We inspect tunnels, plant rooms and damaged buildings for clients, and we build our own field kit. I want a tracked reconnaissance robot with four flippers, so nobody has to walk in first. A small wall climber with its own camera should ride on its deck, drive off on command and look at concrete or plaster walls up close. It has to stay aboard without power, even if the robot lands upside down. Figure on 20 sets a year. Parts and assembly should come in under €15,000 a set, with as little tooling money up front as you can manage.

It must climb stairs with 200 mm risers and 280 mm goings, do at least 0.4 m/s on the flat, and clear 30 mm under the hull. Keep it within 1,150 mm long with the flippers stretched out, 550 mm wide and 450 mm high. Aim for 20 kg. The deck takes either the climber or 3 kg of our other kit, which bolts down with four M4 screws on a 100 mm square. Run it at 25.2 V for an hour at 350 W, with packs we can swap in the field without tools. Size each track for 22 N m peak at its drive axle, and the two flippers at either end to bear 55 N m between them. Flipper ends get knocked sideways with up to 200 N, and everything aboard sees 3 g jolts. Expect dust and splashes, but no wading. The robot must hold its pose when power goes, and I want a stop button well away from the tracks that kills the drives but leaves the video running.

We have our own fitters and a good circle of local firms for machining, castings, sheet metal, welding, plastics moulding and printing, rubber, gears, heat treatment, coating and circuit boards. Motors, bearings and electronics come from catalogues.

## Design

## What the stairs ask for

A 200 by 280 mm stair slopes at 35.5 degrees, with its noses 344 mm apart. I take 23 kg for the robot and 3 kg on deck, or 255 N. Up the stair that is 255 x sin 35.5 = 148 N, or 74 N a side. At a pulley radius of 76.4 mm this needs 5.7 N m before belt losses.

The end axles are 400 mm apart. With the flippers' lower runs flat, the robot bears over 933 mm, so it always spans at least two noses. If all four flippers lift the hull at once, each pair carries 128 N at 271 mm, which is 35 N m. A 3 g landing on one pair's tips would be 255 x 3 x 0.271 = 207 N m. No small gear should take that, so each pair needs something that slips.

## Where the batteries go

The hull is 202 mm wide inside and full of motors, so the two packs sit inside the track loops. A plain loop over two pulleys is too low: its guide rib would run 69 mm above the axles, and the pack's top is at 73 mm. Two upper rollers a side lift the belt clear.

Each pack is 25.2 V and 7.5 Ah and feeds its own side. It stands on a milled shelf, which also carries four road rollers. A sprung nylon hook holds it, and a thumb frees it.

## Three belts and one axle

A motor inside each flipper would need power and signals through an endless joint. Instead, a 20 mm shaft runs across the hull through hollow sleeves. The sleeves carry the pulleys and the shaft turns the flippers, so no cable crosses a joint.

One shaft serves a left and right flipper. Four separate drives would allow independent flippers, but two more gearmotors alone add 1.3 kg. I give up independent movement.

The main pulley and the flipper's root pulley share a sleeve, so all three belts on a side move together. Four hollow dowels drive the main pulley. At 22 N m each carries 22 / (4 x 0.025) = 220 N on 8 x 6 mm of nylon, or 4.6 MPa.

## Track motors at opposite corners

A track motor is 144 mm long behind its face. Two cannot lie end to end in 202 mm, so one side is driven at the front and the other at the rear. This also lets both sides share every piece.

The flipper shaft occupies the axle, so the motor sits 57 mm away and drives through 34 and 42 teeth. Its 9.3 N m becomes 9.3 x 42 / 34 x 0.96 = 11 N m, against the 5.7 needed. At 83 rpm it gives 0.54 m/s. A bearing in the side frame supports the end of the motor shaft, because the tooth force would otherwise bend an overhung gearhead shaft.

## Flipper torque in a 47 mm radius

The gearhead gives 4.8 N m and the pair needs 45 with margin. A spur pair of about 10:1 would need a gear far larger than the 47 mm end radius of the hull. A worm and a 30-tooth bronze wheel, 66 mm across, fit. At a mesh friction of 0.17 the efficiency is 0.35, so 4.8 x 30 x 0.35 = 50 N m.

The wheel is gripped between two dry linings. With 3.5 kN of spring force, friction of 0.35 and a 22.5 mm mean radius, it slips at 2 x 0.35 x 3,500 x 0.0225 = 55 N m. Felt rings keep the worm's grease off the linings. An encoder on the shaft still reads the true angle after a slip.

The shaft is case-hardened 16MnCr5 tube, waisted to 14 mm outside with an 8 mm bore. If all 55 N m went to one flipper, plain torsion there would be 114 MPa. Spring-applied brakes on all four motors hold the pose without power.

## A hull that keeps the bores in line

A folded sheet tub is cheap, but its bearing bores would be only as true as its bends. I use two 6 mm 6061 side frames, cut by laser, then bored and pocketed. Four 10 mm square bars tie them together and a fifth backs the belly, with tenons that locate each bar.

The belly is 2.5 mm 5052 sheet with countersunk screws. The deck is 1.5 mm, on a foam gasket squeezed from 3 to 2 mm. Lip seals close the sleeves, and a soft sealant beds the belly and end covers.

## What 20 sets a year allows

The road rollers come to 160 a year and the main pulleys to 80, too few to repay moulds under this cost aim. Pulleys, rollers, covers and the climber's body are therefore printed in PA12, with bearing seats bored where fit matters. Printing also makes their hollow rims and ribs without tooling. Plates are cut by laser and milled, and round parts are turned from bar. Belts, gearmotors, worm wheels and bearings are bought.

## A climber for walls that aren't steel

Magnets don't hold on concrete, so an impeller draws air from inside a foam skirt. The climber weighs about 0.5 kg. At a belt friction of 0.8 it needs 5.0 / 0.8 = 6.3 N over 0.0137 m2, or about 460 Pa. Its two tracks pull 2 x 0.2 / 0.0245 = 16 N, against 5 N of weight.

On deck it backs onto two 8 x 9 mm tines. A servo arm drops 3 mm into a notch in one of them, and needs no power to stay there. A strap would need a hand to release it. At 3 g upside down its 15 N tips it about the rear wheels, so the tines hold 15 x 68 / 53 = 19 N near their ends. Even if one takes it all, it sees 19 x 63 / 108 = 11 MPa.

## Power, stop and leads

Each side has its own fuses and two relay contacts in series. The stop button is in the middle of the tail, its head 97 mm from both tracks. With the antenna there instead, and the button 42 mm to one side, only 55 mm would be left, which is under a hand's breadth. So the antenna stands aside, next to the lamp. The button shows in the rear camera's picture, from about 16 degrees below its axis. Each of its contacts cuts one relay on each side; the converters for computer, cameras and radio stay live. Drivers and power board sit on the belly, and computer, radio and control board on a tray above. Coded plugs keep different kinds of lead apart.

## Putting it together and getting back in

Each side is built flat with its sleeves, shaft, worm drive and track motor. The two halves then close onto the cross bars. Belly, tray, covers and deck follow.

The belts go on once the hull is closed. A main belt is laid over its pulleys before the upper rollers go in, and their eccentric axles then tighten it. The flipper's tip axle is an eccentric too. Belts can thus be changed without opening the hull, though a main belt comes off only after both flippers on its side.

## Check against the brief

- **Stairs:** to be tested. The rated 11 N m a side covers the 5.7 of an evenly loaded climb, but belt losses, grip and balance are open.
- **Speed:** met, 0.54 m/s against 0.4.
- **Ground clearance:** met, 37.9 mm under the belly against 30.
- **Size:** met. At most 1,024 mm long with the flippers level and their belts fully taken up, 493 mm wide over the end screws, and 400 mm high at the antenna, against 1,150, 550 and 450.
- **Mass:** missed. About 23 kg is the estimate, to be weighed. Belts, gearmotors and packs alone are 8.2 kg. Leaving out both packs would save only 2.4, so I ask the buyer: may it weigh 23 kg, plus the climber's ramp?
- **Deck load:** the four nuts match the pattern. The sheet and the nuts' hold with 3 kg at 3 g are to be tested.
- **Voltage and running time:** 25.2 V is met. Rated capacity is 2 x 25.2 x 7.5 = 378 Wh. Less the 5% kept back for the flippers, that is 359 Wh, or 1.03 hours at 350 W if both sides draw alike; the hour is to be tested.
- **Pack change:** met without tools, but not with the flippers swung inwards, so they must be left upright or outwards before the packs run flat. The pack passes their cleats by only about 1 mm, so this has to be tried. To leave charge for swinging them out, the controller halts the tracks once either pack is down to 5%, or 0.38 Ah: half a turn takes 7 s at up to 5 A, or 0.01 Ah.
- **Track peak, 22 N m:** the gearhead needs about 18.5 N m and is rated for 22. The whole path is to be tested.
- **Flipper load, 55 N m, and side knock, 200 N:** to be tested, but worn linings miss the 55. The drive lifts an estimated 50 N m, so 55 is a load to hold, right where the clutch slips. Its springs must press harder, so that worn linings hold even at their lowest friction, and wheel and shaft be checked at the slip torque of fresh ones at their highest.
- **3 g jolts:** to be tested. A harder drop is not covered.
- **Climber aboard and on walls:** the latch holds without power. Retention and suction are to be tested. So is the way from the deck to a wall, but the figures fail it: the nose slopes at 41 degrees, at a friction of 0.8 the belts slide from 39, and the slope ends 125 mm above the floor. It needs a clearly shallower ramp down to the ground, whose length, mass, stowing and effect on stairs have to be worked out. The climber's camera looks backwards along the wall from 46 mm off it, so it sees the surface only at a slant. It must be tilted towards the wall, and its focus at that distance checked.
- **Dust and splashes:** to be tested.
- **Holding pose and stop:** brakes and relay circuit provide both on the robot; to be tested. The climber has its own pack, which the button can't cut. So the control board sends it a run signal by radio while both motor rails are live. When that has been missing for half a second, the climber halts its tracks, and its impeller too unless its tilt sensor reads 60 to 120 degrees, which means a wall. This is to be tested as well. On a wall the impeller runs on, for about 10 minutes from a full pack at 9 A, so nobody may stand below. The stop should kill the drives, so I ask the buyer whether this one may run on. A line to catch the climber has still to be designed.
- **Cost:** not costed, so the €15,000 isn't shown to be kept; parts and assembly must be priced for 20 sets a year before release. Shared sides, printed nylon and catalogue drives serve it.

Some limits remain. A flipper swung inward clears the opposite root belt by about 2 mm, or 0.5 with its own belt fully taken up. Tolerances on belts and cleats can use that up, so the flipper must become shorter or its cleats lower. Two pairs swung inward would collide, so the controller reads the shaft encoders and lets only one pair at a time point between the axles. Lining wear of 0.6 mm lowers the slip torque to an estimated 45 N m. The climber covers the payload nuts, so its dock comes off for other kit, but the dock's two standoffs stay, 18.5 mm high. Their bores pass through the deck, so they must then be plugged against splashes.

Not yet in the model that follows:

- **Holding up release:** the clutch springs, the ramp, the tilt of the climber's camera and its catching line, the room for flippers swung inward, the costing, and the buyer's answers on mass and on the impeller.

design.py (build123d, millimetres) builds the pieces and their assembly, and ends with product, the parts list, where each made piece names the folder of its shop programs. Its other words: bodies: what moves as one, the first standing still; joins: how the copies of a body hold; joints: a tree, each at 0 in the pose drawn; couples: gears, screws, belts and cables; rolls: how it runs on the floor; cables: drawn only; order: each copy with the way it comes from, and how far; show: about six seconds of the product at work; along: threaded on before the wire is fixed; carries: the load of its use; yearly: how many are made in a year; spec: the ratings, loads, sizes and flows of such a product; drives: what moves each axis; tools: tool points with their payload; tolerances: datums, sizes and fits that matter, by piece. Part 1 of 5:

FILE: design.py
"""Tracked reconnaissance robot with four flippers, and the small wall climber that rides on its deck."""
import math
from collections import defaultdict

from build123d import *

# A side is laid out with x forward, y up from the axles, and z (a "station") outward from the centre plane.
# The left side is the right side turned half round, so both share every piece.


def polar(radius, degrees, about=(0, 0)):
    return about[0] + radius * math.cos(math.radians(degrees)), about[1] + radius * math.sin(math.radians(degrees))


def on_circle(diameter, count, first=0, about=(0, 0)):
    return [polar(diameter / 2, first + k * 360 / count, about) for k in range(count)]


def corners(x, y, about=(0, 0)):
    return [(about[0] + i * x / 2, about[1] + j * y / 2) for i, j in ((1, 1), (-1, 1), (-1, -1), (1, -1))]


def steps_from(start, *steps):
    """(diameter, length) steps, from each diameter and the station at which it ends."""
    return [(d, end - begin) for (d, end), begin in zip(steps, [start] + [end for _, end in steps])]


def belt_spans(wheels):
    """For each wheel (x, y, pitch radius), anticlockwise: the outward direction of the run that leaves it, that run, and the wrap on the next wheel."""
    runs = []
    for (x, y, r), (x2, y2, r2) in zip(wheels, wheels[1:] + wheels[:1]):
        apart = math.hypot(x2 - x, y2 - y)
        runs.append((math.atan2(y2 - y, x2 - x) - math.acos((r - r2) / apart), math.sqrt(apart**2 - (r - r2) ** 2)))
    return [(out, run, (after[0] - out) % math.tau) for (out, run), after in zip(runs, runs[1:] + runs[:1])]


def belt_length(wheels):
    return sum(run + wrap * wheel[2] for (_, run, wrap), wheel in zip(belt_spans(wheels), wheels[1:] + wheels[:1]))


def taut(layout, length, low, high):
    """The size between low and high at which a belt of this length lies taut on layout(size)."""
    for _ in range(40):
        middle = (low + high) / 2
        low, high = (middle, high) if belt_length(layout(middle)) < length else (low, middle)
    return middle


# Screws, ISO coarse threads. Every thread in metal goes in with medium threadlocker, which is not drawn
PITCH = {1.6: 0.35, 3: 0.5, 4: 0.7, 5: 0.8, 10: 1.5}
FINE_PITCH = 1  # of lock nuts and adjusting nuts
CLEAR = {1.6: 1.9, 3: 3.4, 4: 4.5, 5: 5.5, 10: 10.5}
KEY_SIZE = {1.6: 1.5, 3: 2.5, 4: 3, 5: 4, 10: 8}
CAP_HEAD = {1.6: 3, 3: 5.5, 4: 7, 5: 8.5}
BUTTON_HEAD = {3: 5.7, 4: 7.6, 5: 9.5, 10: 17.5}
SUNK_HEAD = 2.24  # times the thread, ISO 10642
LEAD_IN = 0.5  # chamfer into a fit
EDGE = 0.3  # broken edge
DOWEL_D = 4  # spring pins, ISO 8752
DOWEL_L = 16
DOWEL_HOLE_L = 12
BAR_THREAD_L = 14
FOOT_THREAD_L = 12
BLOCK_THREAD_L = 10
HOOD_THREAD_L = 6.5
SHELF_THREAD_L = 11.5
PAYLOAD_THREAD_L = 7
TAPPING_PILOT = 2.2  # for 2.9 screws in plastic
TAPPING_CLEAR = 3.2

# Belts and pulleys, T10 to DIN 7721
T10 = 10  # pitch
BELT_BACK = 1  # outside the pitch line
BELT_LAND = 1  # inside the pitch line
BELT_TOOTH = [(2.65, 0), (1.74, 2.5)]  # half width at each depth
PULLEY_GAP = [(3.1, 0.05), (2.2, 2.7)]
CLEAT_H = 10
CLEAT_BASE = 13
CLEAT_TOP = 5
RIB_W = 12  # V guide drawn square
RIB_H = 6
GROOVE_W = 14  # for the guide, in pulleys and rollers
GROOVE_H = 7
PULLEY_TEETH = 48
ROLLER_TEETH = 18
PULLEY_R = PULLEY_TEETH * T10 / math.tau
ROLLER_R = ROLLER_TEETH * T10 / math.tau

MAIN_LOOP = 1310  # pitch length
MAIN_W = 75
MAIN_CLEATS = 30
MAIN_FIRST_CLEAT = 14  # along the lower run
MAIN_AT = 149.5  # station of the belt's middle
FLIPPER_LOOP = 880
FLIPPER_W = 50
FLIPPER_CLEATS = 22
FLIPPER_FIRST_CLEAT = 4
FLIPPER_AT = 215  # station of the belt's middle

# Axes
AXLE_X = 200  # half the wheelbase
AXLE_Z = PULLEY_R + BELT_BACK + CLEAT_H  # above the floor
UPPER_X = 128  # half the distance between the upper rollers


def main_wheels(height):
    return [(-AXLE_X, 0, PULLEY_R), (AXLE_X, 0, PULLEY_R), (UPPER_X, height, ROLLER_R), (-UPPER_X, height, ROLLER_R)]


def flipper_wheels(reach):
    return [(0, 0, PULLEY_R), (reach, ROLLER_R - PULLEY_R, ROLLER_R)]


UPPER_Y = taut(main_wheels, MAIN_LOOP, 80, 120)
FLIPPER_RUN = taut(flipper_wheels, FLIPPER_LOOP, 200, 300)
FLIPPER_L = math.hypot(FLIPPER_RUN, PULLEY_R - ROLLER_R)
DROOP = math.degrees(math.asin((PULLEY_R - ROLLER_R) / FLIPPER_L))  # the lower run lies flat on the floor

# Hull
FRAME_IN = 101  # station of the side frame's inner face
FRAME_T = 6
FRAME_R = 47  # round the axles
FRAME_TOP = 120
FRAME_OUT = FRAME_IN + FRAME_T
COVER_T = 3
SHEET_T = 1.5
BELLY_T = 2.5  # the robot's weight on a 20 mm stone gives 77 MPa
GASKET_T = 3  # closed-cell foam, drawn free
GASKET_GAP = 2  # squeezed by a third, onto a spacer at each screw
GASKET_STOP_D = 4.5
SEAM = 0.6  # where a printed cover meets metal
COVER_HOLE = 3.8  # for M3, with room for the print
DECK_Z = AXLE_Z + FRAME_TOP + GASKET_GAP + SHEET_T
DECK_X = 130  # half length
DECK_CORNER = 3
SLOPE_NORMAL = 49  # degrees above the horizontal
CHIN_ANGLE = 36  # the belly's upturned ends
CHIN_R = 38.5  # from the axle
CHIN_END = 26.2
BEND_R = 3  # inside a bend
BELLY_X = 184  # half length of the pan's full width
BELLY_EAR_D = 9.5  # round each countersink at its edge

RECESS_BACK = -62  # the cameras' recess, from the axle
RECESS_FLOOR = 82
RECESS_W = 114
RECESS_FLARE = 9  # degrees
RECESS_R = 5
LEDGE_L = 12  # under the deck's end
LEDGE_T = 5
LEDGE_SCREWS = [(DECK_X - LEDGE_L / 2, z) for z in (-52, 0, 52)]
LEDGE_BOSS = 9  # wide and deep
EYE_Y = 101  # camera and lamp
EYE_Z = 28
EYE_HOLE = 12.3
EYE_D = 12
EYE_L = 18
ANTENNA_X = -26  # from the rear axle
ANTENNA_Z = -50  # on the lamp's side, clear of a hand on the stop button
ANTENNA_HOLE = 6.5  # for an RP-SMA bulkhead
ANTENNA_NUT_H = 1.6
ANTENNA_L = 230
ANTENNA_LEAN = 5.5  # degrees
ESTOP_ALONG = 18  # the stop button, low on the tail's slope
ESTOP_Z = 0  # in the middle, its head 97 from both tracks

BAR = 10  # square cross members
TENON_W = 8
TENON_L = 2  # seats on the floor of a pocket in the side frame
TENON_PLAY = 0.1
TENON_RELIEF_R = 1.6  # in the pocket's corners
BAR_L = 2 * (FRAME_IN + TENON_L)
BAR_HOLES = (-68, -42, 42, 68)
NOSE_BAR_R = 41
NOSE_BAR_ANGLE = 42
TRAY_BAR = (62, 71)
FLOOR_BAR = (0, BAR / 2 - FRAME_R)  # backs the middle of the belly
SLOPE_SCREWS = (20, 105)
DECK_SCREWS = (-108, -36, 36, 108)
BELLY_SCREWS = (-170, -122, -68, 68, 122, 170)
CHIN_SCREW_T = 19
CHIN_SCREW_Z = 15
CHIN_LIP_W = 42
PAYLOAD_SQUARE = 100  # four M4 nuts in the deck
CLINCH_HOLE = 5.4
STANDOFF_HOLE = 4.2
STANDOFF_L = 8
LONG_STANDOFF_L = 20  # keeps the power board's pins 14 from the belly

POCKET_DEPTH = 4.6  # in the side frame's inner face
POCKET_R = 3.5
FRAME_POCKETS = [[(-78, -34), (20, -34), (20, 75), (-54, 75), (-54, 63), (-78, 63)],
                 [(23, -34), (120, -34), (120, 75), (70, 75), (70, 63), (54, 63), (54, 75), (23, 75)],
                 [(-116, 78), (-9, 78), (-9, 114), (-29, 114), (-29, 106), (-43, 106), (-43, 114), (-101, 114), (-101, 106), (-116, 106)],
                 [(3, 78), (75, 78), (75, 114), (43, 114), (43, 106), (29, 106), (29, 114), (3, 114)],
                 [(87, 78), (116, 78), (116, 106), (101, 106), (101, 114), (87, 114)],
                 [(-208, 46), (-111, 46), (-111, 75), (-121, 75), (-121, 85), (-163, 85)],
                 [(-163, 0), (-130, 0), (-130, -34), (-119, -34), (-119, 17), (-104, 17), (-104, 43), (-135, 43), (-135, 28), (-163, 28)],
                 [(-103, -34), (-81, -34), (-81, -4), (-103, -4)],
                 [(132, -34), (163, -34), (163, 14), (132, 14)],
                 [(123, 30), (170, 30), (170, 50), (123, 50)],
                 [(123, 65), (173, 65), (173, 40), (214, 40), (163, 85), (123, 85)]]

SWITCH_AT = (-98, 65)
SWITCH_HOLE = 16.2
SOCKET_AT = (-90, 41)
CHARGE_AT = (-95, 8)
SOCKET_HOLE = 12.2

# Wheel hub
SHAFT_D = 20
SHAFT_L = 476
SHAFT_BORE = 8  # of the tube that it is turned from
SHAFT_THREAD = 10
SHAFT_WAIST = 14
SHAFT_TAPER = 8
SHAFT_SEATS = {1: [(15, 25), (54, 101)], -1: [(58, 101)]}  # stations between which the full diameter carries needles and, at one end each, clutch and encoder ring
SHAFT_END_AT = 188  # station at which the full diameter starts again

SLEEVE_D = 35  # bore of the 6807 bearings
BEARING_D = 47
BEARING_W = 7
HOUSING_SPIGOT = 52
HOUSING_FLANGE_T = 5
HOUSING_SCREWS = on_circle(62, 6)
HOUSING_OUT = [(HOUSING_SPIGOT - 0.04, FRAME_T), (70, HOUSING_FLANGE_T), (52, 34)]  # (diameter, length) along the axis
HOUSING_SEAT = BEARING_D - 0.02  # N7, for aluminium
HOUSING_IN = [(HOUSING_SEAT, BEARING_W), (44.5, 22), (HOUSING_SEAT, 16)]
OUTER_BEARING_AT = FRAME_IN + 29
SEAL_AT = FRAME_IN + 38
SEAL_W = 6
SEAL_LAND = 38  # diameter under the seal's lip, and of the main pulley's pilot
HUB_SPACER_OUT = [(SEAL_LAND, OUTER_BEARING_AT - FRAME_IN - BEARING_W)]  # between the inner rings, so that the sleeve isn't pressed in through the balls
HUB_SPACER_IN = [(SLEEVE_D + 0.2, HUB_SPACER_OUT[0][1])]

SLEEVE_AT = 83
SLEEVE_END = 211.9
SLEEVE_RELIEF = 34.8  # a bearing slides freely up to its own seat
SLEEVE_FLANGE_D = 62
SLEEVE_FLANGE_AT = 148
SLEEVE_FLANGE_T = 8
WEB_AT = SLEEVE_FLANGE_AT + SLEEVE_FLANGE_T
PULLEY_SCREWS = on_circle(50, 4, 45)
SCALLOP_D = 34  # cut from the flange between them
SCALLOPS = on_circle(74, 4)
BUSH_D = 8  # hollow dowels drive the main pulley and take its screws' preload: 4.6 MPa on the nylon at 22 N m
BUSH_L = 8
BUSH_SEAT_L = 2  # in the flange
PULLEY_PILOT_L = 7
PLATE_BEARING_AT = 187.5  # carries the flipper's inner plate
PLATE_COLLAR_L = 2.5
FLUTES = 12  # drive the root pulley: 3.8 MPa on the nylon at 22 N m
FLUTE_D = 5
FLUTE_L = 12
FLUTES_AT = PLATE_BEARING_AT + BEARING_W + 0.5
SLEEVE_NOSE = 30
GEAR_AT = 88
GEAR_W = 8
CLIP_GROOVE = {SLEEVE_D: 33, SLEEVE_NOSE: 28.6}  # DIN 471
CLIP_GROOVE_W = 1.6
CIRCLIP_T = 1.5
NEEDLE_D = 26  # HK2016
NEEDLE_L = 16
NEEDLES_AT = (84, 190)
SHAFT_SEAL_AT = 207.5
NEEDLE_SEAT = NEEDLE_D - 0.04  # R7, for aluminium
SLEEVE_OUT = steps_from(SLEEVE_AT, (SLEEVE_RELIEF, GEAR_AT - CLIP_GROOVE_W), (CLIP_GROOVE[SLEEVE_D], GEAR_AT), (SLEEVE_RELIEF, FRAME_IN),
                        (SLEEVE_D, FRAME_IN + BEARING_W), (SLEEVE_RELIEF, OUTER_BEARING_AT), (SLEEVE_D, OUTER_BEARING_AT + BEARING_W),
                        (SEAL_LAND, SLEEVE_FLANGE_AT), (SLEEVE_FLANGE_D, WEB_AT), (SEAL_LAND, WEB_AT + PULLEY_PILOT_L),
                        (SLEEVE_RELIEF, PLATE_BEARING_AT - PLATE_COLLAR_L), (SEAL_LAND, PLATE_BEARING_AT), (SLEEVE_D, PLATE_BEARING_AT + BEARING_W),
                        (SLEEVE_RELIEF, FLUTES_AT + FLUTE_L), (CLIP_GROOVE[SLEEVE_NOSE], FLUTES_AT + FLUTE_L + CLIP_GROOVE_W), (SLEEVE_NOSE, SLEEVE_END))
SLEEVE_BORE = 24
SLEEVE_LAND = 3
SLEEVE_ROOM = 31  # hollowed between the needle bearings
SLEEVE_IN = [(NEEDLE_SEAT, NEEDLES_AT[0] + NEEDLE_L - SLEEVE_AT), (SLEEVE_BORE, NEEDLES_AT[1] - NEEDLES_AT[0] - NEEDLE_L), (NEEDLE_SEAT, SLEEVE_END - NEEDLES_AT[1])]
COLLAR_OUT = [(SEAL_LAND + 0.5, FRAME_IN - GEAR_AT)]
COLLAR_IN = [(SLEEVE_RELIEF + 0.1, FRAME_IN - GEAR_AT)]

KEYWAY = {4: (2.5, 1.8), 6: (3.5, 2.8)}  # DIN 6885: depth in the shaft and in the hub
SMALL_KEY = 4
SMALL_KEY_L = 12
MOTOR_KEY_L = 20
BIG_KEY = 6
BIG_KEY_L = 20
GEAR_KEY_AT = (GEAR_AT + FRAME_IN) / 2

# Track drive
MODULE = 1.5
BACKLASH = 0.1
GEAR_TEETH = 42
PINION_TEETH = 34
MOTOR_ANGLE = -15
MOTOR_XY = polar(MODULE * (GEAR_TEETH + PINION_TEETH) / 2, MOTOR_ANGLE)  # from the driven axle
MOTOR_D = 42
MOTOR_PCD = 35
MOTOR_BOSS = 24
MOTOR_SHAFT = 12
MOTOR_SHAFT_PLAY = 0.01  # g6: its end slides into the side frame's bearing with anti-fretting paste, and floats there
MOTOR_SHAFT_L = 28
MOTOR_KEY_AT = 12.5
OUTRIGGER_SEAT_L = 4.2  # a 6801 in the side frame carries the shaft's end, and two thirds of the tooth force
OUTRIGGER_RELIEF = (17, 4.6)  # under its inner ring

MOUNT_AT = 77
MOUNT_T = 5
MOUNT_FEET = [((89, -27), (89, 7)), ((43, 37), (56, 37))]  # end to end
FOOT_W = 11
MOUNT_SCREWS = [*MOUNT_FEET[0], MOUNT_FEET[1][1]]
MOUNT_DOWELS = [(MOUNT_FEET[0][0][0], -10), MOUNT_FEET[1][0]]

PINION_AT = MOUNT_AT + MOTOR_KEY_AT - MOTOR_KEY_L / 2
PINION_HUB = 21
PINION_SET_AT = 5
PINION_HOLES = on_circle(31.5, 6)  # to save weight
PINION_HOLE = 9
GEAR_HOLES = on_circle(46.5, 8, 22.5)
GEAR_HOLE = 6
GEAR_OUT = [(MODULE * (GEAR_TEETH + 2), GEAR_W), (SEAL_LAND, FRAME_IN - GEAR_AT - GEAR_W)]  # the collar only spaces it, and the keyway runs out through it
GEAR_IN = [(SLEEVE_RELIEF + 0.04, FRAME_IN - GEAR_AT)]
PINION_OUT = steps_from(PINION_AT, (PINION_HUB, GEAR_AT - 0.5), (MODULE * (PINION_TEETH + 2), GEAR_AT + GEAR_W + 0.5), (PINION_HUB, PINION_AT + MOTOR_KEY_L))
PINION_IN = [(MOTOR_SHAFT + 0.03, MOTOR_KEY_L)]

RING_D = 40.7  # the flipper shaft's encoder
RING_W = 10
RING_HUB = 30
RING_L = 18
RING_SET_AT = 14
RING_AT = MOUNT_AT - 0.4
READER_ANGLE = 60
READER_GAP = 0.3  # air between ring and reader
READER_L = 25
READER_SCREW_R = 37.5
READER_SCREW_PITCH = 28
READER_SINK = 3
READER_SCREWS = [polar(side * READER_SCREW_PITCH / 2, READER_ANGLE + 90, polar(READER_SCREW_R, READER_ANGLE)) for side in (-1, 1)]

# Flipper drive
WORM_MODULE = 2  # with a throated wheel, 45 N m gives 380 MPa on the flanks, against 520 for its bronze (DIN 3996)
WHEEL_TEETH = 30
WHEEL_W = 16
WHEEL_R = WORM_MODULE * WHEEL_TEETH / 2
WHEEL_D = 66  # over the throat's rims
WHEEL_BORE = 44
WHEEL_PINS = on_circle(WHEEL_BORE, 3)  # lie half in the wheel and half in its cheeks
WHEEL_PIN = (4, 14)
WORM_D = 20  # pitch diameter
WORM_AT = 60.5
WORM_LEAD = math.pi * WORM_MODULE
WORM_Y = WHEEL_R + WORM_D / 2
WORM_TIP = 12  # its free end, ahead of the axle
WORM_THREAD_L = 26
WORM_JOURNAL = 15
WORM_OUT = [(WORM_D + 2 * WORM_MODULE, WORM_THREAD_L), (15, 9.5), (20, 11.5), (WORM_JOURNAL, 20), (13.4, 2), (WORM_JOURNAL, 6), (13.4, 11)]
WORM_L = sum(length for _, length in WORM_OUT)
WORM_BORE = 8
WORM_BORE_L = 16
WORM_PIN = 3  # ISO 8752, through the gearhead's shaft
WORM_PIN_L = 12
WORM_PIN_AT = 80  # from the free end
WORM_BEARING_D = 35  # 7202
WORM_BEARING_W = 11
WORM_BEARING_X = -35  # from the axle

BLOCK_FRONT = -32  # the worm housing, from the axle
BLOCK_BACK = -76
BLOCK_W = 46
BLOCK_LIP_D = 29
BLOCK_BOLTS = 37  # square of the motor's flange
BLOCK_ARCH = (20, 24)
BLOCK_WAIST = (2.5, 32)  # scallop between two corner screws
BLOCK_DOWELS = [((BLOCK_FRONT + BLOCK_BACK) / 2, WORM_Y + y) for y in (-17.5, 17.5)]
BLOCK_SCREWS = [(x + along, y) for x, y in BLOCK_DOWELS for along in (-13, 13)]
PILOT_L = 2
SPACER_L = WORM_BEARING_X - 2 * WORM_BEARING_W - BLOCK_BACK - PILOT_L  # faced to fit, so that the motor's pilot clamps the outer rings
SPACER_OUT = [(WORM_BEARING_D - 0.1, SPACER_L)]
SPACER_IN = [(BLOCK_LIP_D, SPACER_L)]
SPACER_WINDOW = 6  # lets a punch reach the pin
SPACER_WINDOW_AT = WORM_PIN_AT - WORM_TIP + WORM_BEARING_X - 2 * WORM_BEARING_W

CASE_WALL = 1.5  # the grease case round worm and wheel
CASE_PLAY = 0.8
CASE_BOSS = (57, 26)  # round the felt rings: across and long
CASE_FLANGE_T = 3
CASE_LUGS_X = (-38.5, 38.5)
CASE_LUG_W = 7
CASE_LUG_T = 3
CASE_LUG_H = 9  # the boss that its screw cuts into
FELT = (54.6, 2)  # drawn free
FELT_GROOVE = (54, 2.2)
FELT_AT = 10.8  # from the wheel's middle

CLUTCH_D = 58
LINING_BORE = 32  # 3.5 kN gives 1.9 MPa, and 55 N m on two dry linings at a friction of 0.35
LINING_T = 2
CHEEK_NECK = 48  # passes the case's felt, so that the linings lie outside the grease
CHEEK_OUT = [(WHEEL_BORE - 0.03, WHEEL_W / 2 - 0.1), (CHEEK_NECK, 5.5), (CLUTCH_D, 3)]
CHEEK_L = sum(length for _, length in CHEEK_OUT)
CHEEKS_W = WHEEL_W + 2 * (CHEEK_L - CHEEK_OUT[0][1])
CLUTCH_BARREL = 30.8  # guides cheeks, plate and springs
CLUTCH_FLATS = 26  # key the plate
CLUTCH_FLANGE_T = 3.5
CLUTCH_PLATE_T = 6
CLUTCH_THREAD = 30
CLUTCH_NUT = (42, 6)
CLUTCH_NUT_HOLES = on_circle(36, 4)  # for a pin spanner
CLUTCH_NUT_HOLE = 3
DISC_SPRING = (63, 31, 1.8)  # DIN 2093 C
DISC_SPRING_H = 3.1  # pressed from 4.15; two in series, so the linings may wear 0.6 before the clutch slips at 45 N m
CLUTCH_AT = WORM_AT + CHEEKS_W / 2 + LINING_T + CLUTCH_FLANGE_T  # its outer face, from which the following count
CLUTCH_PLATE_AT = CLUTCH_FLANGE_T + 2 * LINING_T + CHEEKS_W
CLUTCH_FLATS_AT = CLUTCH_PLATE_AT - LINING_T
CLUTCH_NUT_AT = CLUTCH_PLATE_AT + CLUTCH_PLATE_T + 2 * DISC_SPRING_H
CLUTCH_L = 67
CLUTCH_THREAD_SPAN = (52, 60)
CLUTCH_OUT = steps_from(0, (CLUTCH_D, CLUTCH_FLANGE_T), (CLUTCH_BARREL, CLUTCH_THREAD_SPAN[0] - 2), (28.4, CLUTCH_THREAD_SPAN[0]), (CLUTCH_THREAD, CLUTCH_THREAD_SPAN[1]), (28.4, CLUTCH_L))
CLUTCH_IN = [(SHAFT_D + 0.03, CLUTCH_L)]
CHEEK_IN = steps_from(0, (36, 11), (CLUTCH_BARREL + 0.08, CHEEK_L))
CLUTCH_PLATE_OUT = [(CLUTCH_D, CLUTCH_PLATE_T)]
DOG = (2.5, 2)  # point of the set screw that places the clutch along its shaft
DOG_SCREW_L = 6
DOG_FROM_END = 3.5
DOG_AT = CLUTCH_AT - CLUTCH_L + DOG_FROM_END
DOG_HOLE = (2.6, 2.5)

# Flipper
PLATE_T = 5
PLATE_SKIN = 1.2  # left over the pockets
PLATE_RIM = 2.5
PLATE_RIB = 2.5
PLATE_SPINE = 8  # from hub to tip: takes a side knock of 200 N
PLATE_R = 71
PLATE_TIP_R = 19
PLATE_BLEND = 6
RAIL_DEPTH = 12  # the plate's straight edges lie this far inside the pitch line
RAIL_GAP = 0.3  # between slider and belt
PLATE_GAP = 42  # between inner and outer plate
PLATE_CORNER = 3.2  # of the pockets
INNER_PLATE_AT = FLIPPER_AT - PLATE_GAP / 2 - PLATE_T
OUTER_PLATE_AT = FLIPPER_AT + PLATE_GAP / 2
SPACERS_X = (91, 192)
SPACER_D = 10
PAD_D = 15
TIP_PAD_D = 18
TIP_THROW = 1.5  # the tip axle is an eccentric, which gives the belt 3 of slack or of take-up
TIP_PEG = (2.5, 5, 3.6)  # hole for the spanner that turns it: across, deep, and from its axis
SPACER_SCREWS = [(x, 0) for x in SPACERS_X]
TIP_SCREW = (FLIPPER_L, TIP_THROW)
PLATE_SCREWS = [*SPACER_SCREWS, TIP_SCREW]

HUB_PCD = 36
HUB_D = 46
HUB_L = 22
HUB_FLANGE_T = 8
HUB_SCREW_COUNT = 4
HUB_KEY_ANGLE = 45
HUB_SCREWS = on_circle(HUB_PCD, HUB_SCREW_COUNT)
HUB_THREADS = on_circle(HUB_PCD, HUB_SCREW_COUNT, HUB_KEY_ANGLE)  # from the keyway
HUB_OUT = [(30, HUB_L - HUB_FLANGE_T), (HUB_D, HUB_FLANGE_T)]
HUB_IN = [(SHAFT_D + 0.03, HUB_L)]
THRUST_WASHER_T = 1.5
HUB_SHIM_T = 0.5  # picked from 0.2 to 1, for 0.1 of end float a side
SHAFT_PILOT = SHAFT_D + 0.1
SHAFT_RECESS = SHAFT_L / 2 - OUTER_PLATE_AT
SHAFT_KEYS = [-(OUTER_PLATE_AT - HUB_L / 2), CLUTCH_AT - CLUTCH_FLANGE_T - BIG_KEY_L / 2, OUTER_PLATE_AT - HUB_L / 2]

SMALL_BEARING = (8, 22, 7)  # 608
BIG_BEARING = (12, 21, 5)  # 6801
BIG_SHOULDER = 14  # for its inner ring
OUTRIGGER_SEAT = BIG_BEARING[1] - 0.02  # N7, for aluminium; the side frame's 6801 has C3 play
OUTRIGGER_BAND = [-0.008, 0.013]  # the limits of 21 N7, about that size
ROOT_W = PLATE_GAP - 2
TIP_SEAT_L = (PLATE_GAP - ROOT_W) / 2 + BIG_BEARING[2]
TIP_AXLE_OUT = [(BIG_BEARING[0], TIP_SEAT_L), (BIG_SHOULDER, PLATE_GAP - 2 * TIP_SEAT_L), (BIG_BEARING[0], TIP_SEAT_L)]
ROLLER_BORE = 18
ROLLER_WALL = 2.2
ROOT_AT = FLIPPER_AT - ROOT_W / 2
SMALL_SEAT = SMALL_BEARING[1] - 0.08  # press fit in plastic
BIG_SEAT = BIG_BEARING[1] - 0.08
TIP_ROLLER_IN = [(BIG_SEAT, BIG_BEARING[2]), (ROLLER_BORE, ROOT_W - 2 * BIG_BEARING[2]), (BIG_SEAT, BIG_BEARING[2])]

# Pulleys and rollers
MAIN_PULLEY_W = 71
RIM_R = 70.7
RIM_LIP_R = 62
WEB_T = 3
RIB_T = 2
MAIN_HUB_D = 66
MAIN_HUB_T = BUSH_L - BUSH_SEAT_L
MAIN_RIB_H = 20
PULLEY_BORE = SEAL_LAND + 0.1  # bored after printing
BUSH_SEAT = BUSH_D - 0.05  # reamed after printing
ROOT_HUB_D = 45
ROOT_PLAY = 0.3  # on the sleeve and in its flutes
MAIN_PULLEY_AT = MAIN_AT - MAIN_PULLEY_W / 2

CAP_D = 37
CAP_T = 4
CAP_BOSS = 1
CAP_AT = MAIN_AT + MAIN_W / 2 - CAP_T - CAP_BOSS
CAP_OUT = [(12, CAP_BOSS), (CAP_D, CAP_T)]
STUB_THROW = 4  # each stub axle is an eccentric, turned by its cap's screw and locked from outside: a pair gives the belt 4.5 of slack or of take-up
STUB_LEAN = -15  # degrees: the throw lies square to the belt's pull
STUB_PIVOT = polar(STUB_THROW, STUB_LEAN, (UPPER_X, UPPER_Y))
STUB_THREAD = 12
STUB_NUT = (17, 4)  # across flats and high
STUB_FOOT = [(STUB_THREAD, 11), (10.4, 1.5)]  # thread and relief, off centre
STUB_FOOT_L = sum(length for _, length in STUB_FOOT)
STUB_WEB_D = 22
STUB_SEAT_AT = MAIN_PULLEY_AT + 4
STUB_OUT = steps_from(FRAME_IN + STUB_FOOT_L, (STUB_WEB_D, STUB_SEAT_AT - 1), (BIG_SHOULDER, STUB_SEAT_AT), (BIG_BEARING[0], STUB_SEAT_AT + BIG_BEARING[2] + 1),
                      (11, CAP_AT - SMALL_BEARING[2]), (SMALL_BEARING[0], CAP_AT - 0.2))
UPPER_ROLLER_IN = steps_from(MAIN_PULLEY_AT, (STUB_WEB_D + 2, STUB_SEAT_AT), (BIG_SEAT, STUB_SEAT_AT + BIG_BEARING[2]), (ROLLER_BORE, CAP_AT - SMALL_BEARING[2]),
                             (SMALL_SEAT, CAP_AT + 0.5), (CAP_D + 1, MAIN_PULLEY_AT + MAIN_PULLEY_W))

ROAD_X = (-105, -35, 35, 105)
ROAD_D = 33
ROAD_W = 54
ROAD_PIN = 6
ROAD_KNURL = (6.08, 6)  # bites into the outer lug
ROAD_PIN_L = 70
ROAD_Y = -PULLEY_R + BELT_LAND + BELT_TOOTH[1][1] + ROAD_D / 2
ROAD_OUT = [(ROAD_D, (ROAD_W - GROOVE_W) / 2), (ROAD_D - 2 * (RIB_H - BELT_TOOTH[1][1]), GROOVE_W), (ROAD_D, (ROAD_W - GROOVE_W) / 2)]
ROAD_IN = [(ROAD_PIN + 0.3, ROAD_W)]

# Track frame and battery
SHELF_L = 228
SHELF_W = 76
SHELF_TOP = -35
SHELF_T = 3.5
SHELF_RAIL_H = 11
LUG_R = 9
CHANNEL_W = ROAD_W + 1
SHELF_SCREWS = [(x, SHELF_TOP - SHELF_RAIL_H / 2) for x in (-100, -40, 40, 100)]
RAIL_POCKETS = (-70, 0, 70)  # in the inner rail, between its lugs
RAIL_POCKET = (40, 4)  # long, and the wall that is left
SHELF_WINDOWS = [(-104, -26), (-18, 42), (50, 106)]  # the last two under the battery
WINDOW_W = 49
WINDOW_R = 6

BATTERY_X = -24  # its rear end
BATTERY_L = 135
BATTERY_H = 108
BATTERY_W = 68
BATTERY_OUT = 70  # its outer face, from the side frame
BATTERY_PLAY = 0.5  # at each end
BATTERY_TOP = SHELF_TOP + BATTERY_H
LIP_H = 3  # the shelf's lip and its inner rib hold the battery's foot
LIP_PLAY = 0.3
LEAD_ANGLE = 30  # of the ramps on lip and hook
BATTERY_LIFT = LIP_H + LIP_PLAY  # room under the clip's bar, which stops it rising further
CLIP_T = 4
CLIP_X = 27
CLIP_W = 32
CLIP_HOOK = 3.5
CLIP_RAMP = 11  # the battery lifts the hook as it is pushed in
CLIP_PAD = 6  # rests on the battery
CLIP_SLOT = (1.5, 26)  # frees the tongue from the bar: 16 N lifts it clear
CLIP_THUMB = (16, 2.5)  # a flat under the ramp: wide, and from the hook
CLIP_BAR_L = 128
CLIP_BAR_W = 32
CLIP_FOOT_H = 16
CLIP_SCREWS = [(x, BATTERY_TOP + BATTERY_LIFT + 10) for x in (-3, 81)]
FOAM = (60, 10, 3)  # presses it against the hook, drawn free and squeezed to 2
FOAM_AT = (CLIP_X, BATTERY_TOP - FOAM[1] / 2)
HEEL_D = 12  # a nylon bush stops it behind
HEEL_H = 5
HEEL = (BATTERY_X - BATTERY_PLAY - HEEL_D / 2, SHELF_TOP, 8)
HEEL_THREAD_L = 7.5
STOP_W = 26
STOP_ARM = (-28, 4)  # from and to, in height
STOP_FOOT_L = 21
STOP_SCREWS = [(BATTERY_X + BATTERY_L + 15, y) for y in (-21, -3)]

# Electronics
DRIVER = (86, 48, 20)
DRIVER_AT = corners(100, 136)
DRIVER_SCREW_X = 36
POWER_BOARD = (176, 76)
POWER_HOLES = corners(166, 66) + corners(84, 66)
SIDE_TERMINALS = {"battery": (-80, -12), "charger": (-70, -32), "switch": (-54, -32), "track": (-30, -32), "flipper": (28, -32)}  # the left side's lie opposite
LOGIC_TERMINALS = {"stop": (-45, 0), "radio": (-15, 0), "computer": (0, 0), "control": (17, 0)}
CONTROL_TERMINALS = {"supply": (-18, -20), "right bus": (-4, -20), "left bus": (7, -20), "link": (18, -20),
                     "front lamp": (30, -8), "front encoder": (30, 6), "rear lamp": (-30, -8), "rear encoder": (-30, 6)}
CONTROL_BOARD = (70, 50)
CONTROL_AT = (46, 38)
CONTROL_HOLES = corners(61, 41)
BOARD_T = 1.6

TRAY = (166, 150)
TRAY_T = 1
TRAY_LIP = 10
TRAY_WINDOW = (106, 18)
EDGING_T = 0.8  # guards the leads that pass the window
EDGING_LIP = 3
TRAY_Z = AXLE_Z + TRAY_BAR[1] + BAR / 2
COMPUTER = (100, 60, 24)
COMPUTER_AT = (0, -44)
RADIO = (70, 48, 16)
RADIO_AT = (-46, 38)
UNIT_SCREW_X = 28
PLUG = (12, 8, 9)
PLUG_DEPTH = 6
PLUG_GRIP = 0.04  # tight in its socket
PLUG_PITCH = 18
PLUG_CODE = (0.8, 1.5)  # a rib in each socket, in another place for each kind of plug: wide and high
PLUG_KINDS = {"Supply": "2 poles, 12 A", "Motor": "3 poles, 12 A", "Sensor": "10 poles, 2 A", "Bus": "3 poles, 2 A", "Logic": "2 poles, 3 A",
              "Link": "4 poles, 2 A", "Serial": "3 poles, 2 A", "Video": "4 poles, 2 A", "Antenna": "coaxial insert"}
DRIVER_PLUGS = {"motor": "Motor", "feedback": "Sensor", "supply": "Supply", "bus": "Bus"}
COMPUTER_PLUGS = {"rear camera": "Video", "radio": "Link", "supply": "Logic", "link": "Serial", "front camera": "Video"}
RADIO_PLUGS = {"antenna": "Antenna", "link": "Link", "supply": "Logic"}

# Wall climber
CLIMBER_AT = (17, 3)
TUB_L = 158
TUB_W = 130
TUB_BOTTOM = 5
TUB_TOP = 32
TUB_WALL = 1.5
TUB_BEVEL = 10

CL_WHEEL_X = 71
CL_WHEEL_D = 45
CL_WHEEL_W = 12
CL_WHEEL_AT = 67.2
CL_BELT_T = 2
CL_BELT_W = 8
CL_AXLE_Z = CL_WHEEL_D / 2 + CL_BELT_T
CL_ROAD_X = 26
CL_ROAD_D = 15
CL_PIN_AT = 67
CL_PIN_L = 10

FENDER_IN = 57
FENDER_OUT = 82.5
FENDER_TOP = 53
FENDER_HEM = 15
FENDER_BACK = -98
FENDER_R = 7
FENDER_WINDOW_X = 52
FENDER_WINDOW_Z = 43
FENDER_WINDOW_D = 12
HEM_R = 12

SHROUD_D = 112
SHROUD_BORE = 90
SHROUD_H = 39
INLET_D = 46
INLET_Z = 10.5  # 1 under the blades
IMPELLER_D = 82
IMPELLER_Z = 45
IMPELLER_H = 15
BLADES = 9
BLADE_R = 30  # to the middle of a blade
BLADE_L = 22
BLADE_SWEEP = 40  # degrees
SPIDER_TOP = 21  # the impeller motor's seat
OUTRUNNER_D = 28
OUTRUNNER_L = 28
OUTRUNNER_PCD = 16
SHROUD_PCD = 101
SHROUD_FIRST = 60
SHELL_SCREWS = corners(104, 98)
SHROUD_SCREWS = on_circle(SHROUD_PCD, 3, SHROUD_FIRST)
SKIRT = (132, 124)
SKIRT_W = 5
SKIRT_T = 4  # soft foam
SKIRT_GAP = SKIRT_T  # it only brushes the ground, so that weight and suction load the belts
SKIRT_R = 20
CL_BATTERY = (35, 72, 16)
CL_CONTROLLER = (30, 40, 8)
CL_EYE = (-74, -3, 46)  # its camera
CL_LEAD_HOLES = [(72, -47), (54, 34), (-60, 15)]
CL_LEAD_Z = 25
CL_PANEL_Y = 8  # switch and charging socket in the rear wall
CL_PANEL_Z = 23.5
CL_PANEL_HOLE = 8.3
CL_PANEL_DEPTH = 13

# The climber's dock: it backs onto two tines, and a servo's arm drops into a notch in the left one
TINE_Y = 29  # half their distance
TINE_W = 8
TINE_H = 9
TINE_TIP = -14  # from the climber's middle
TINE_NOSE = (4, 2)  # lead-in: long, and a side
TINE_PLAY = 0.5  # all round, in its tunnel in the tub
TUB_FLOOR = TUB_BOTTOM + TUB_WALL
TINE_Z = TUB_FLOOR + TINE_PLAY + TINE_H / 2
TUNNEL = (TINE_W + 2 * TINE_PLAY, TINE_H + 2 * TINE_PLAY)
TUNNEL_END = TINE_TIP + 0.3  # stops the climber as it backs on
TUNNEL_END_T = 2.2
DOCK_FRONT = -81
DOCK_HEEL = -110
DOCK_SCREW_X = -89
DOCK_SCREWS = [(DOCK_SCREW_X, side * TINE_Y) for side in (1, -1)]
DOCK_BOSS_D = 11
DOCK_H = LONG_STANDOFF_L - SHEET_T  # two standoffs in the deck locate it and take its screws' preload
DOCK_HOLE = STANDOFF_HOLE + 0.6
DOCK_WEB_T = 3
DOCK_WASHER = (7, 0.5)  # ISO 7089 M3

SERVO = (22.8, 12.2)  # case of a 13 g micro servo: long and wide
SERVO_UP = 6.8  # its top, from the ears' underside
SERVO_DOWN = 15.9
SERVO_AXIS = 6.1  # from the nearer end
SERVO_MIDDLE = SERVO_AXIS - SERVO[0] / 2
SERVO_EARS = (32.3, 2.5)  # long and thick
SERVO_EAR_HOLES = (2, 27.8)  # across and apart
SERVO_COLLAR = (11.6, 4)
SERVO_JOURNAL_L = 2
SERVO_SPLINE = (4.8, 3)  # across and high
SERVO_TEETH = 21
SERVO_TOOTH_GAP = (0.5, 0.3)
SERVO_LEAD_AT = 4 - SERVO_DOWN
SERVO_PLAY = 0.3  # in its pocket
SERVO_POCKET_H = 3
LATCH_AT = (-8.5, 41.5, 15)  # where the servo's axis meets its ears' underside
LATCH_HUB = (7.2, 3.7)
LATCH_SCREW_HEAD = (3.6, 1)
LATCH_REACH = 20
LATCH_W = 4
LATCH_T = 2.5
LATCH_TOP = 15  # the arm's outer face, from the ears' underside
LATCH_X = LATCH_AT[0] - LATCH_TOP + LATCH_T / 2
LATCH_SILL = LATCH_AT[2] - LATCH_W / 2 - TINE_PLAY  # floor of slot and notch
LATCH_SLOT = LATCH_T + 0.6  # through both walls of the tunnel, which carry the arm
LATCH_NOTCH = LATCH_T + 1.6  # leaves the arm free when the climber is backed home
LATCH_OPEN = 45  # degrees

UP = (Align.CENTER, Align.CENTER, Align.MIN)
DOWN = (Align.CENTER, Align.CENTER, Align.MAX)


# Sketches and features that several pieces share

def flank(steps, inside=False, edge=LEAD_IN):
    """(radius, z) points along a row of (diameter, length) steps, with a lead-in on each corner that stands out; grooves stay sharp."""
    way, points, z = (-1 if inside else 1), [], 0
    for k, (d, length) in enumerate(steps):
        breaks = []
        for n in (k - 1, k + 1):
            rise = way * (d - steps[n][0]) / 2 if 0 <= n < len(steps) else math.inf
            groove = 0 < n < len(steps) - 1 and steps[n][0] < min(steps[n - 1][0], steps[n + 1][0]) and not inside
            breaks.append(0 if rise <= 0 or groove else min(edge, rise / 2, length / 3))
        a, b = breaks
        points += [(d / 2 - way * a, z), (d / 2, z + a)][not a:] + [(d / 2, z + length - b), (d / 2 - way * b, z + length)][:2 if b else 1]
        z += length
    return points


def section(points):
    with BuildSketch(Plane.XZ) as sketch:
        with BuildLine():
            Polyline(*points, close=True)
        make_face()
    return Plane.XZ * sketch.sketch_local

def stepped(outer, inner=None, edge=LEAD_IN):
    """Half section of a turned piece."""
    out = flank(outer, edge=edge)
    return section(out + (flank(inner, True, edge)[::-1] if inner else [(0, out[-1][1]), (0, 0)]))


def bore_section(inner):
    points = flank(inner, True)
    return section(points + [(0, points[-1][1]), (0, 0)])


def facing(way, *points):
    """Places whose z axis points out of a face."""
    return [Location(Plane(origin=p, z_dir=way)) for p in points]


def level(z, points, way=1):
    return facing((0, 0, way), *[(x, y, z) for x, y in points])


def hole(d, depth):
    Cylinder(d / 2, depth, align=DOWN, mode=Mode.SUBTRACT)


def drilled_hole(d, depth):
    hole(d, depth)
    with Locations((0, 0, -depth)):
        Cone(0, d / 2, 0.3 * d, align=DOWN, mode=Mode.SUBTRACT)


def tapped_hole(d, depth):
    hole(d, depth)
    drilled_hole(d - PITCH[d], depth + 3 * PITCH[d])


def sunk_hole(d, depth):
    hole(CLEAR[d], depth)
    Cone(0, SUNK_HEAD * d / 2, SUNK_HEAD * d / 2, align=DOWN, mode=Mode.SUBTRACT)


def hub_keyway(bore, key, length):
    Box(bore / 2 + KEYWAY[key][1], key + 0.04, length, align=(Align.MIN, Align.CENTER, Align.MIN), mode=Mode.SUBTRACT)


def shaft_keyway(d, key, length, z):
    """The slot's floor, on the +x side of a shaft along z."""
    with BuildSketch() as slot:
        SlotOverall(length, key, rotation=90)
    return Plane.YZ.offset(d / 2 - KEYWAY[key][0]) * Pos(0, z) * slot.sketch


def involute_teeth(teeth):
    """A 20 degree gear with a tooth on +x."""
    pitch, pressure = MODULE * teeth / 2, math.radians(20)
    base, root, tip = pitch * math.cos(pressure), pitch - 1.25 * MODULE, pitch + MODULE

    def half(r):
        roll = math.acos(base / max(r, base))
        return math.degrees((math.pi * MODULE / 2 - BACKLASH) / (2 * pitch) + math.tan(pressure) - pressure - math.tan(roll) + roll)

    radii = (root, pitch - 0.2 * MODULE, tip)
    with BuildLine() as tooth:
        ThreePointArc(*[polar(r, -half(r)) for r in radii])
        Line(polar(tip, -half(tip)), polar(tip, half(tip)))
        ThreePointArc(*[polar(r, half(r)) for r in radii[::-1]])
        Line(polar(root, half(root)), polar(root, 360 / teeth - half(root)))
    return Face(Wire([edge.rotate(Axis.Z, k * 360 / teeth) for k in range(teeth) for edge in tooth.edges()]))


def t10_teeth(teeth):
    """A T10 pulley with a gap on +x."""
    r = teeth * T10 / math.tau
    gap = [(-u, depth) for u, depth in PULLEY_GAP] + PULLEY_GAP[::-1]
    with BuildSketch() as pulley:
        Polygon(*[polar(r - BELT_LAND - depth, math.degrees((k * T10 + u) / r)) for k in range(teeth) for u, depth in gap], align=None)
    return pulley.sketch


def guide_groove(r, z):
    floor = r - BELT_LAND - GROOVE_H
    return section([(floor, z - GROOVE_W / 2), (r, z - GROOVE_W / 2), (r, z + GROOVE_W / 2), (floor, z + GROOVE_W / 2)])


def wrapped(wheels, h):
    """The outline that runs h outside a belt's pitch line, or round a set of circles."""
    with BuildSketch() as loop:
        with BuildLine():
            for (out, _, wrap), a, b in zip(belt_spans(wheels), wheels, wheels[1:] + wheels[:1]):
                out, wrap = math.degrees(out), math.degrees(wrap)
                Line(polar(a[2] + h, out, a), polar(b[2] + h, out, b))
                ThreePointArc(*[polar(b[2] + h, out + wrap * f, b) for f in (0, 0.5, 1)])
        make_face()
    return loop.sketch


def on_belt(wheels, s, h):
    """The point s along the pitch line and h outside it, and the outward direction there."""
    s %= belt_length(wheels)
    for (out, run, wrap), a, b in zip(belt_spans(wheels), wheels, wheels[1:] + wheels[:1]):
        if s <= run:
            return polar(s, math.degrees(out) + 90, polar(a[2] + h, math.degrees(out), a)), math.degrees(out)
        if s <= run + wrap * b[2] + 1e-6:
            out = math.degrees(out + (s - run) / b[2])
            return polar(b[2] + h, out, b), out
        s -= run + wrap * b[2]


def tooth_phase(wheels, k):
    """The direction of a belt tooth on wheel k."""
    s = 0
    for (out, run, wrap), wheel in zip(belt_spans(wheels)[:k], wheels[1:]):
        arrives, s = s + run, s + run + wrap * wheel[2]
    return math.degrees(out + (-arrives % T10) / wheel[2])


def slope_point(r, along):
    """A point on the nose's slope, from the axle: r out, and so far up from where the round ends."""
    return polar(along, SLOPE_NORMAL + 90, polar(r, SLOPE_NORMAL))


def chin_point(r, along):
    return polar(along, CHIN_ANGLE, polar(r, CHIN_ANGLE - 90))


def hull_outline(r, top):
    x, y = slope_point(r, (top - slope_point(r, 0)[1]) / math.cos(math.radians(SLOPE_NORMAL)))
    with BuildSketch() as outline:
        with BuildLine():
            Polyline((0, top), (AXLE_X + x, y), polar(r, SLOPE_NORMAL, (AXLE_X, 0)))
            ThreePointArc(*[polar(r, a, (AXLE_X, 0)) for a in (SLOPE_NORMAL, 0, -90)])
            Line((AXLE_X, -r), (0, -r))
            mirror(about=Plane.YZ)
        make_face()
    return outline.sketch


# Hull

def from_axle(end, points):
    return [(end * AXLE_X + x, y) for x, y in points]


FRAME_BORES = [(-AXLE_X, 0), (AXLE_X, 0)]
NOSE_BAR = polar(NOSE_BAR_R, NOSE_BAR_ANGLE, (AXLE_X, 0))
BARS = [(end * x, y, 90 - end * (90 - turn)) for (x, y), turn in ((NOSE_BAR, NOSE_BAR_ANGLE), (TRAY_BAR, 90)) for end in (1, -1)] + [(*FLOOR_BAR, -90)]
FRAME_BARS = [(x, y) for x, y, _ in BARS[:-1]]  # screwed at their ends; the floor bar is screwed to the belly
FRAME_STUBS = [(end * STUB_PIVOT[0], STUB_PIVOT[1]) for end in (-1, 1)]
OUTRIGGER = from_axle(-1, [MOTOR_XY])
FRAME_TAPPED = from_axle(-1, HOUSING_SCREWS) + from_axle(1, HOUSING_SCREWS) + CLIP_SCREWS + STOP_SCREWS
FRAME_CLEAR = from_axle(-1, MOUNT_SCREWS) + from_axle(1, BLOCK_SCREWS) + SHELF_SCREWS
FRAME_DOWELS = from_axle(-1, MOUNT_DOWELS) + from_axle(1, BLOCK_DOWELS)
FRAME_EDGE_HOLES = ([((x, FRAME_TOP), (0, 1)) for x in DECK_SCREWS] + [((x, -FRAME_R), (0, -1)) for x in BELLY_SCREWS]
                    + [((end * (AXLE_X + x), y), (end * polar(1, SLOPE_NORMAL)[0], polar(1, SLOPE_NORMAL)[1]))
                       for end in (1, -1) for x, y in (slope_point(FRAME_R, along) for along in SLOPE_SCREWS)])
EDGE_THREAD_L = 9


def frame_pockets():
    with BuildSketch() as pockets:
        for outline in FRAME_POCKETS:
            Polygon(*outline, align=None)
        fillet(pockets.vertices(), POCKET_R)
    return pockets.sketch


def tenon_pockets():
    with BuildSketch() as pockets:
        for x, y, turn in BARS:
            mouth = BAR if (x, y) == FLOOR_BAR else 0  # open below, so that the floor bar comes and goes with the belly
            size = TENON_W + TENON_PLAY + mouth, BAR + 2 * TENON_PLAY
            with Locations(Location((x, y), turn) * Pos((TENON_W - BAR + mouth) / 2, 0)):
                Rectangle(*size)
                with GridLocations(*[side - 1.35 * TENON_RELIEF_R for side in size], 2, 2):
                    Circle(TENON_RELIEF_R)
    return pockets.sketch


def make_side_frame():
    with BuildPart() as frame:
        extrude(hull_outline(FRAME_R, FRAME_TOP), FRAME_T, dir=(0, 0, 1))
        extrude(frame_pockets(), POCKET_DEPTH, dir=(0, 0, 1), mode=Mode.SUBTRACT)
        extrude(tenon_pockets(), TENON_L, dir=(0, 0, 1), mode=Mode.SUBTRACT)
        with Locations(*level(0, OUTRIGGER, -1)):
            hole(OUTRIGGER_SEAT, OUTRIGGER_SEAT_L)
            hole(*OUTRIGGER_RELIEF)
        for d, points in ((HOUSING_SPIGOT, FRAME_BORES), (4, FRAME_TAPPED), (STUB_THREAD, FRAME_STUBS), (CLEAR[5], FRAME_CLEAR), (DOWEL_D, FRAME_DOWELS),
                          (SWITCH_HOLE, [SWITCH_AT]), (SOCKET_HOLE, [SOCKET_AT, CHARGE_AT])):
            with Locations(*level(FRAME_T, points)):
                hole(d, FRAME_T)
        with Locations(*level(FRAME_T, FRAME_BARS)):
            sunk_hole(4, FRAME_T)
        with Locations(*[facing((*way, 0), (*at, FRAME_T / 2))[0] for at, way in FRAME_EDGE_HOLES]):
            tapped_hole(3, EDGE_THREAD_L)
    return frame.part


def make_cross_member():
    with BuildPart() as bar:
        Box(BAR, BAR, BAR_L - 2 * (TENON_L + TENON_PLAY))
        with Locations(((TENON_W - BAR) / 2, 0)):
            Box(TENON_W, BAR, BAR_L)
        with Locations(*level(BAR_L / 2, [(0, 0)]), *level(-BAR_L / 2, [(0, 0)], -1)):
            tapped_hole(4, BAR_THREAD_L)
        with Locations(*facing((1, 0, 0), *[(BAR / 2, 0, z) for z in BAR_HOLES])):
            hole(3, BAR)
    return bar.part


CHIN_W = 2 * (FRAME_IN - 0.3)
CHIN_KNEE = (CHIN_R * math.cos(math.radians(CHIN_ANGLE)) - FRAME_R - BELLY_T) / math.sin(math.radians(CHIN_ANGLE))  # along the chin, where it meets the floor
BELLY_HOLES = [(x, side * (FRAME_IN + FRAME_T / 2)) for x in BELLY_SCREWS for side in (1, -1)]
DRIVER_HOLES = [(x + side * DRIVER_SCREW_X, y) for x, y in DRIVER_AT for side in (1, -1)]
BELLY_SUNK = BELLY_HOLES + DRIVER_HOLES + [(FLOOR_BAR[0], z) for z in BAR_HOLES]
SHEET_W = 2 * FRAME_OUT


def on_chin(r, along):
    """(x, z) in the belly pan."""
    x, y = chin_point(r, along)
    return AXLE_X + x, y + FRAME_R + BELLY_T


def chin_holes():
    (x, z), (u, v) = on_chin(CHIN_R, CHIN_SCREW_T), polar(1, CHIN_ANGLE - 90)
    return [place for end in (1, -1) for place in facing((end * u, 0, v), (end * x, CHIN_SCREW_Z, z), (end * x, -CHIN_SCREW_Z, z))]


def make_belly_pan():
    knee_in = CHIN_KNEE + BELLY_T * math.tan(math.radians(CHIN_ANGLE / 2))
    half = [on_chin(CHIN_R, CHIN_KNEE), on_chin(CHIN_R, CHIN_END), on_chin(CHIN_R - BELLY_T, CHIN_END), on_chin(CHIN_R - BELLY_T, knee_in)]
    with BuildPart() as pan:
        with BuildSketch(Plane.XZ) as profile:
            Polygon(*half, *[(-x, y) for x, y in half[::-1]], align=None)
            fillet(profile.vertices().group_by(Axis.Y)[1], BEND_R)
            fillet(profile.vertices().group_by(Axis.Y)[0], BEND_R + BELLY_T)
        extrude(amount=CHIN_W / 2, both=True)
        with BuildSketch():
            RectangleRounded(2 * BELLY_X, SHEET_W, DECK_CORNER)
            with Locations(*BELLY_HOLES):
                Circle(BELLY_EAR_D / 2)
        extrude(amount=BELLY_T)
        with Locations(*level(0, BELLY_SUNK, -1), *chin_holes()):  # no head stands out to catch on a stair
            sunk_hole(3, BELLY_T)
        with Locations(*level(BELLY_T, POWER_HOLES)):
            hole(STANDOFF_HOLE, BELLY_T)
    return pan.part


DECK_HOLES = [(x, side * (FRAME_IN + FRAME_T / 2)) for x in DECK_SCREWS for side in (1, -1)] + [(end * x, y) for x, y in LEDGE_SCREWS for end in (1, -1)]
PAYLOAD_HOLES = corners(PAYLOAD_SQUARE, PAYLOAD_SQUARE, (CLIMBER_AT[0], 0))
DOCK_STANDOFFS = [(CLIMBER_AT[0] + x, CLIMBER_AT[1] + y) for x, y in DOCK_SCREWS]


def make_deck():
    with BuildPart() as deck:
        with BuildSketch():
            RectangleRounded(2 * DECK_X, SHEET_W, DECK_CORNER)
        extrude(amount=SHEET_T)
        with Locations(*level(SHEET_T, DECK_HOLES)):
            hole(CLEAR[3], SHEET_T)
        with Locations(*level(SHEET_T, PAYLOAD_HOLES)):
            hole(CLINCH_HOLE, SHEET_T)
        with Locations(*level(SHEET_T, DOCK_STANDOFFS)):
            hole(STANDOFF_HOLE, SHEET_T)
    return deck.part


def make_deck_gasket():
    with BuildPart() as gasket:
        with BuildSketch():
            RectangleRounded(2 * DECK_X, SHEET_W, DECK_CORNER)
            RectangleRounded(2 * (DECK_X - LEDGE_L), 2 * (FRAME_IN - 3), DECK_CORNER, mode=Mode.SUBTRACT)
            with Locations(*DECK_HOLES):
                Circle(GASKET_STOP_D / 2, mode=Mode.SUBTRACT)
        extrude(amount=GASKET_T)
    return gasket.part


def recess_plan(grow):
    reach = 70
    wide = RECESS_W / 2 + grow
    flared = wide + reach * math.tan(math.radians(RECESS_FLARE))
    with BuildSketch() as plan:
        Polygon((RECESS_BACK - grow, -wide), (RECESS_BACK + reach, -flared), (RECESS_BACK + reach, flared), (RECESS_BACK - grow, wide), align=None)
        fillet(plan.vertices().group_by(Axis.X)[0], RECESS_R + grow)
    return Plane.XZ.offset(grow - RECESS_FLOOR) * plan.sketch


INSERT_D = 4
INSERT_L = 5.7
COVER_SCREWS = ([(slope_point(FRAME_R + COVER_T, along), SLOPE_NORMAL, side * (FRAME_IN + FRAME_T / 2)) for along in SLOPE_SCREWS for side in (1, -1)]
                + [(polar(FRAME_R + COVER_T - 0.2, NOSE_BAR_ANGLE), NOSE_BAR_ANGLE, z) for z in BAR_HOLES])


ESTOP_PLACE, = facing((*polar(1, SLOPE_NORMAL), 0), (*slope_point(FRAME_R + COVER_T, ESTOP_ALONG), ESTOP_Z))
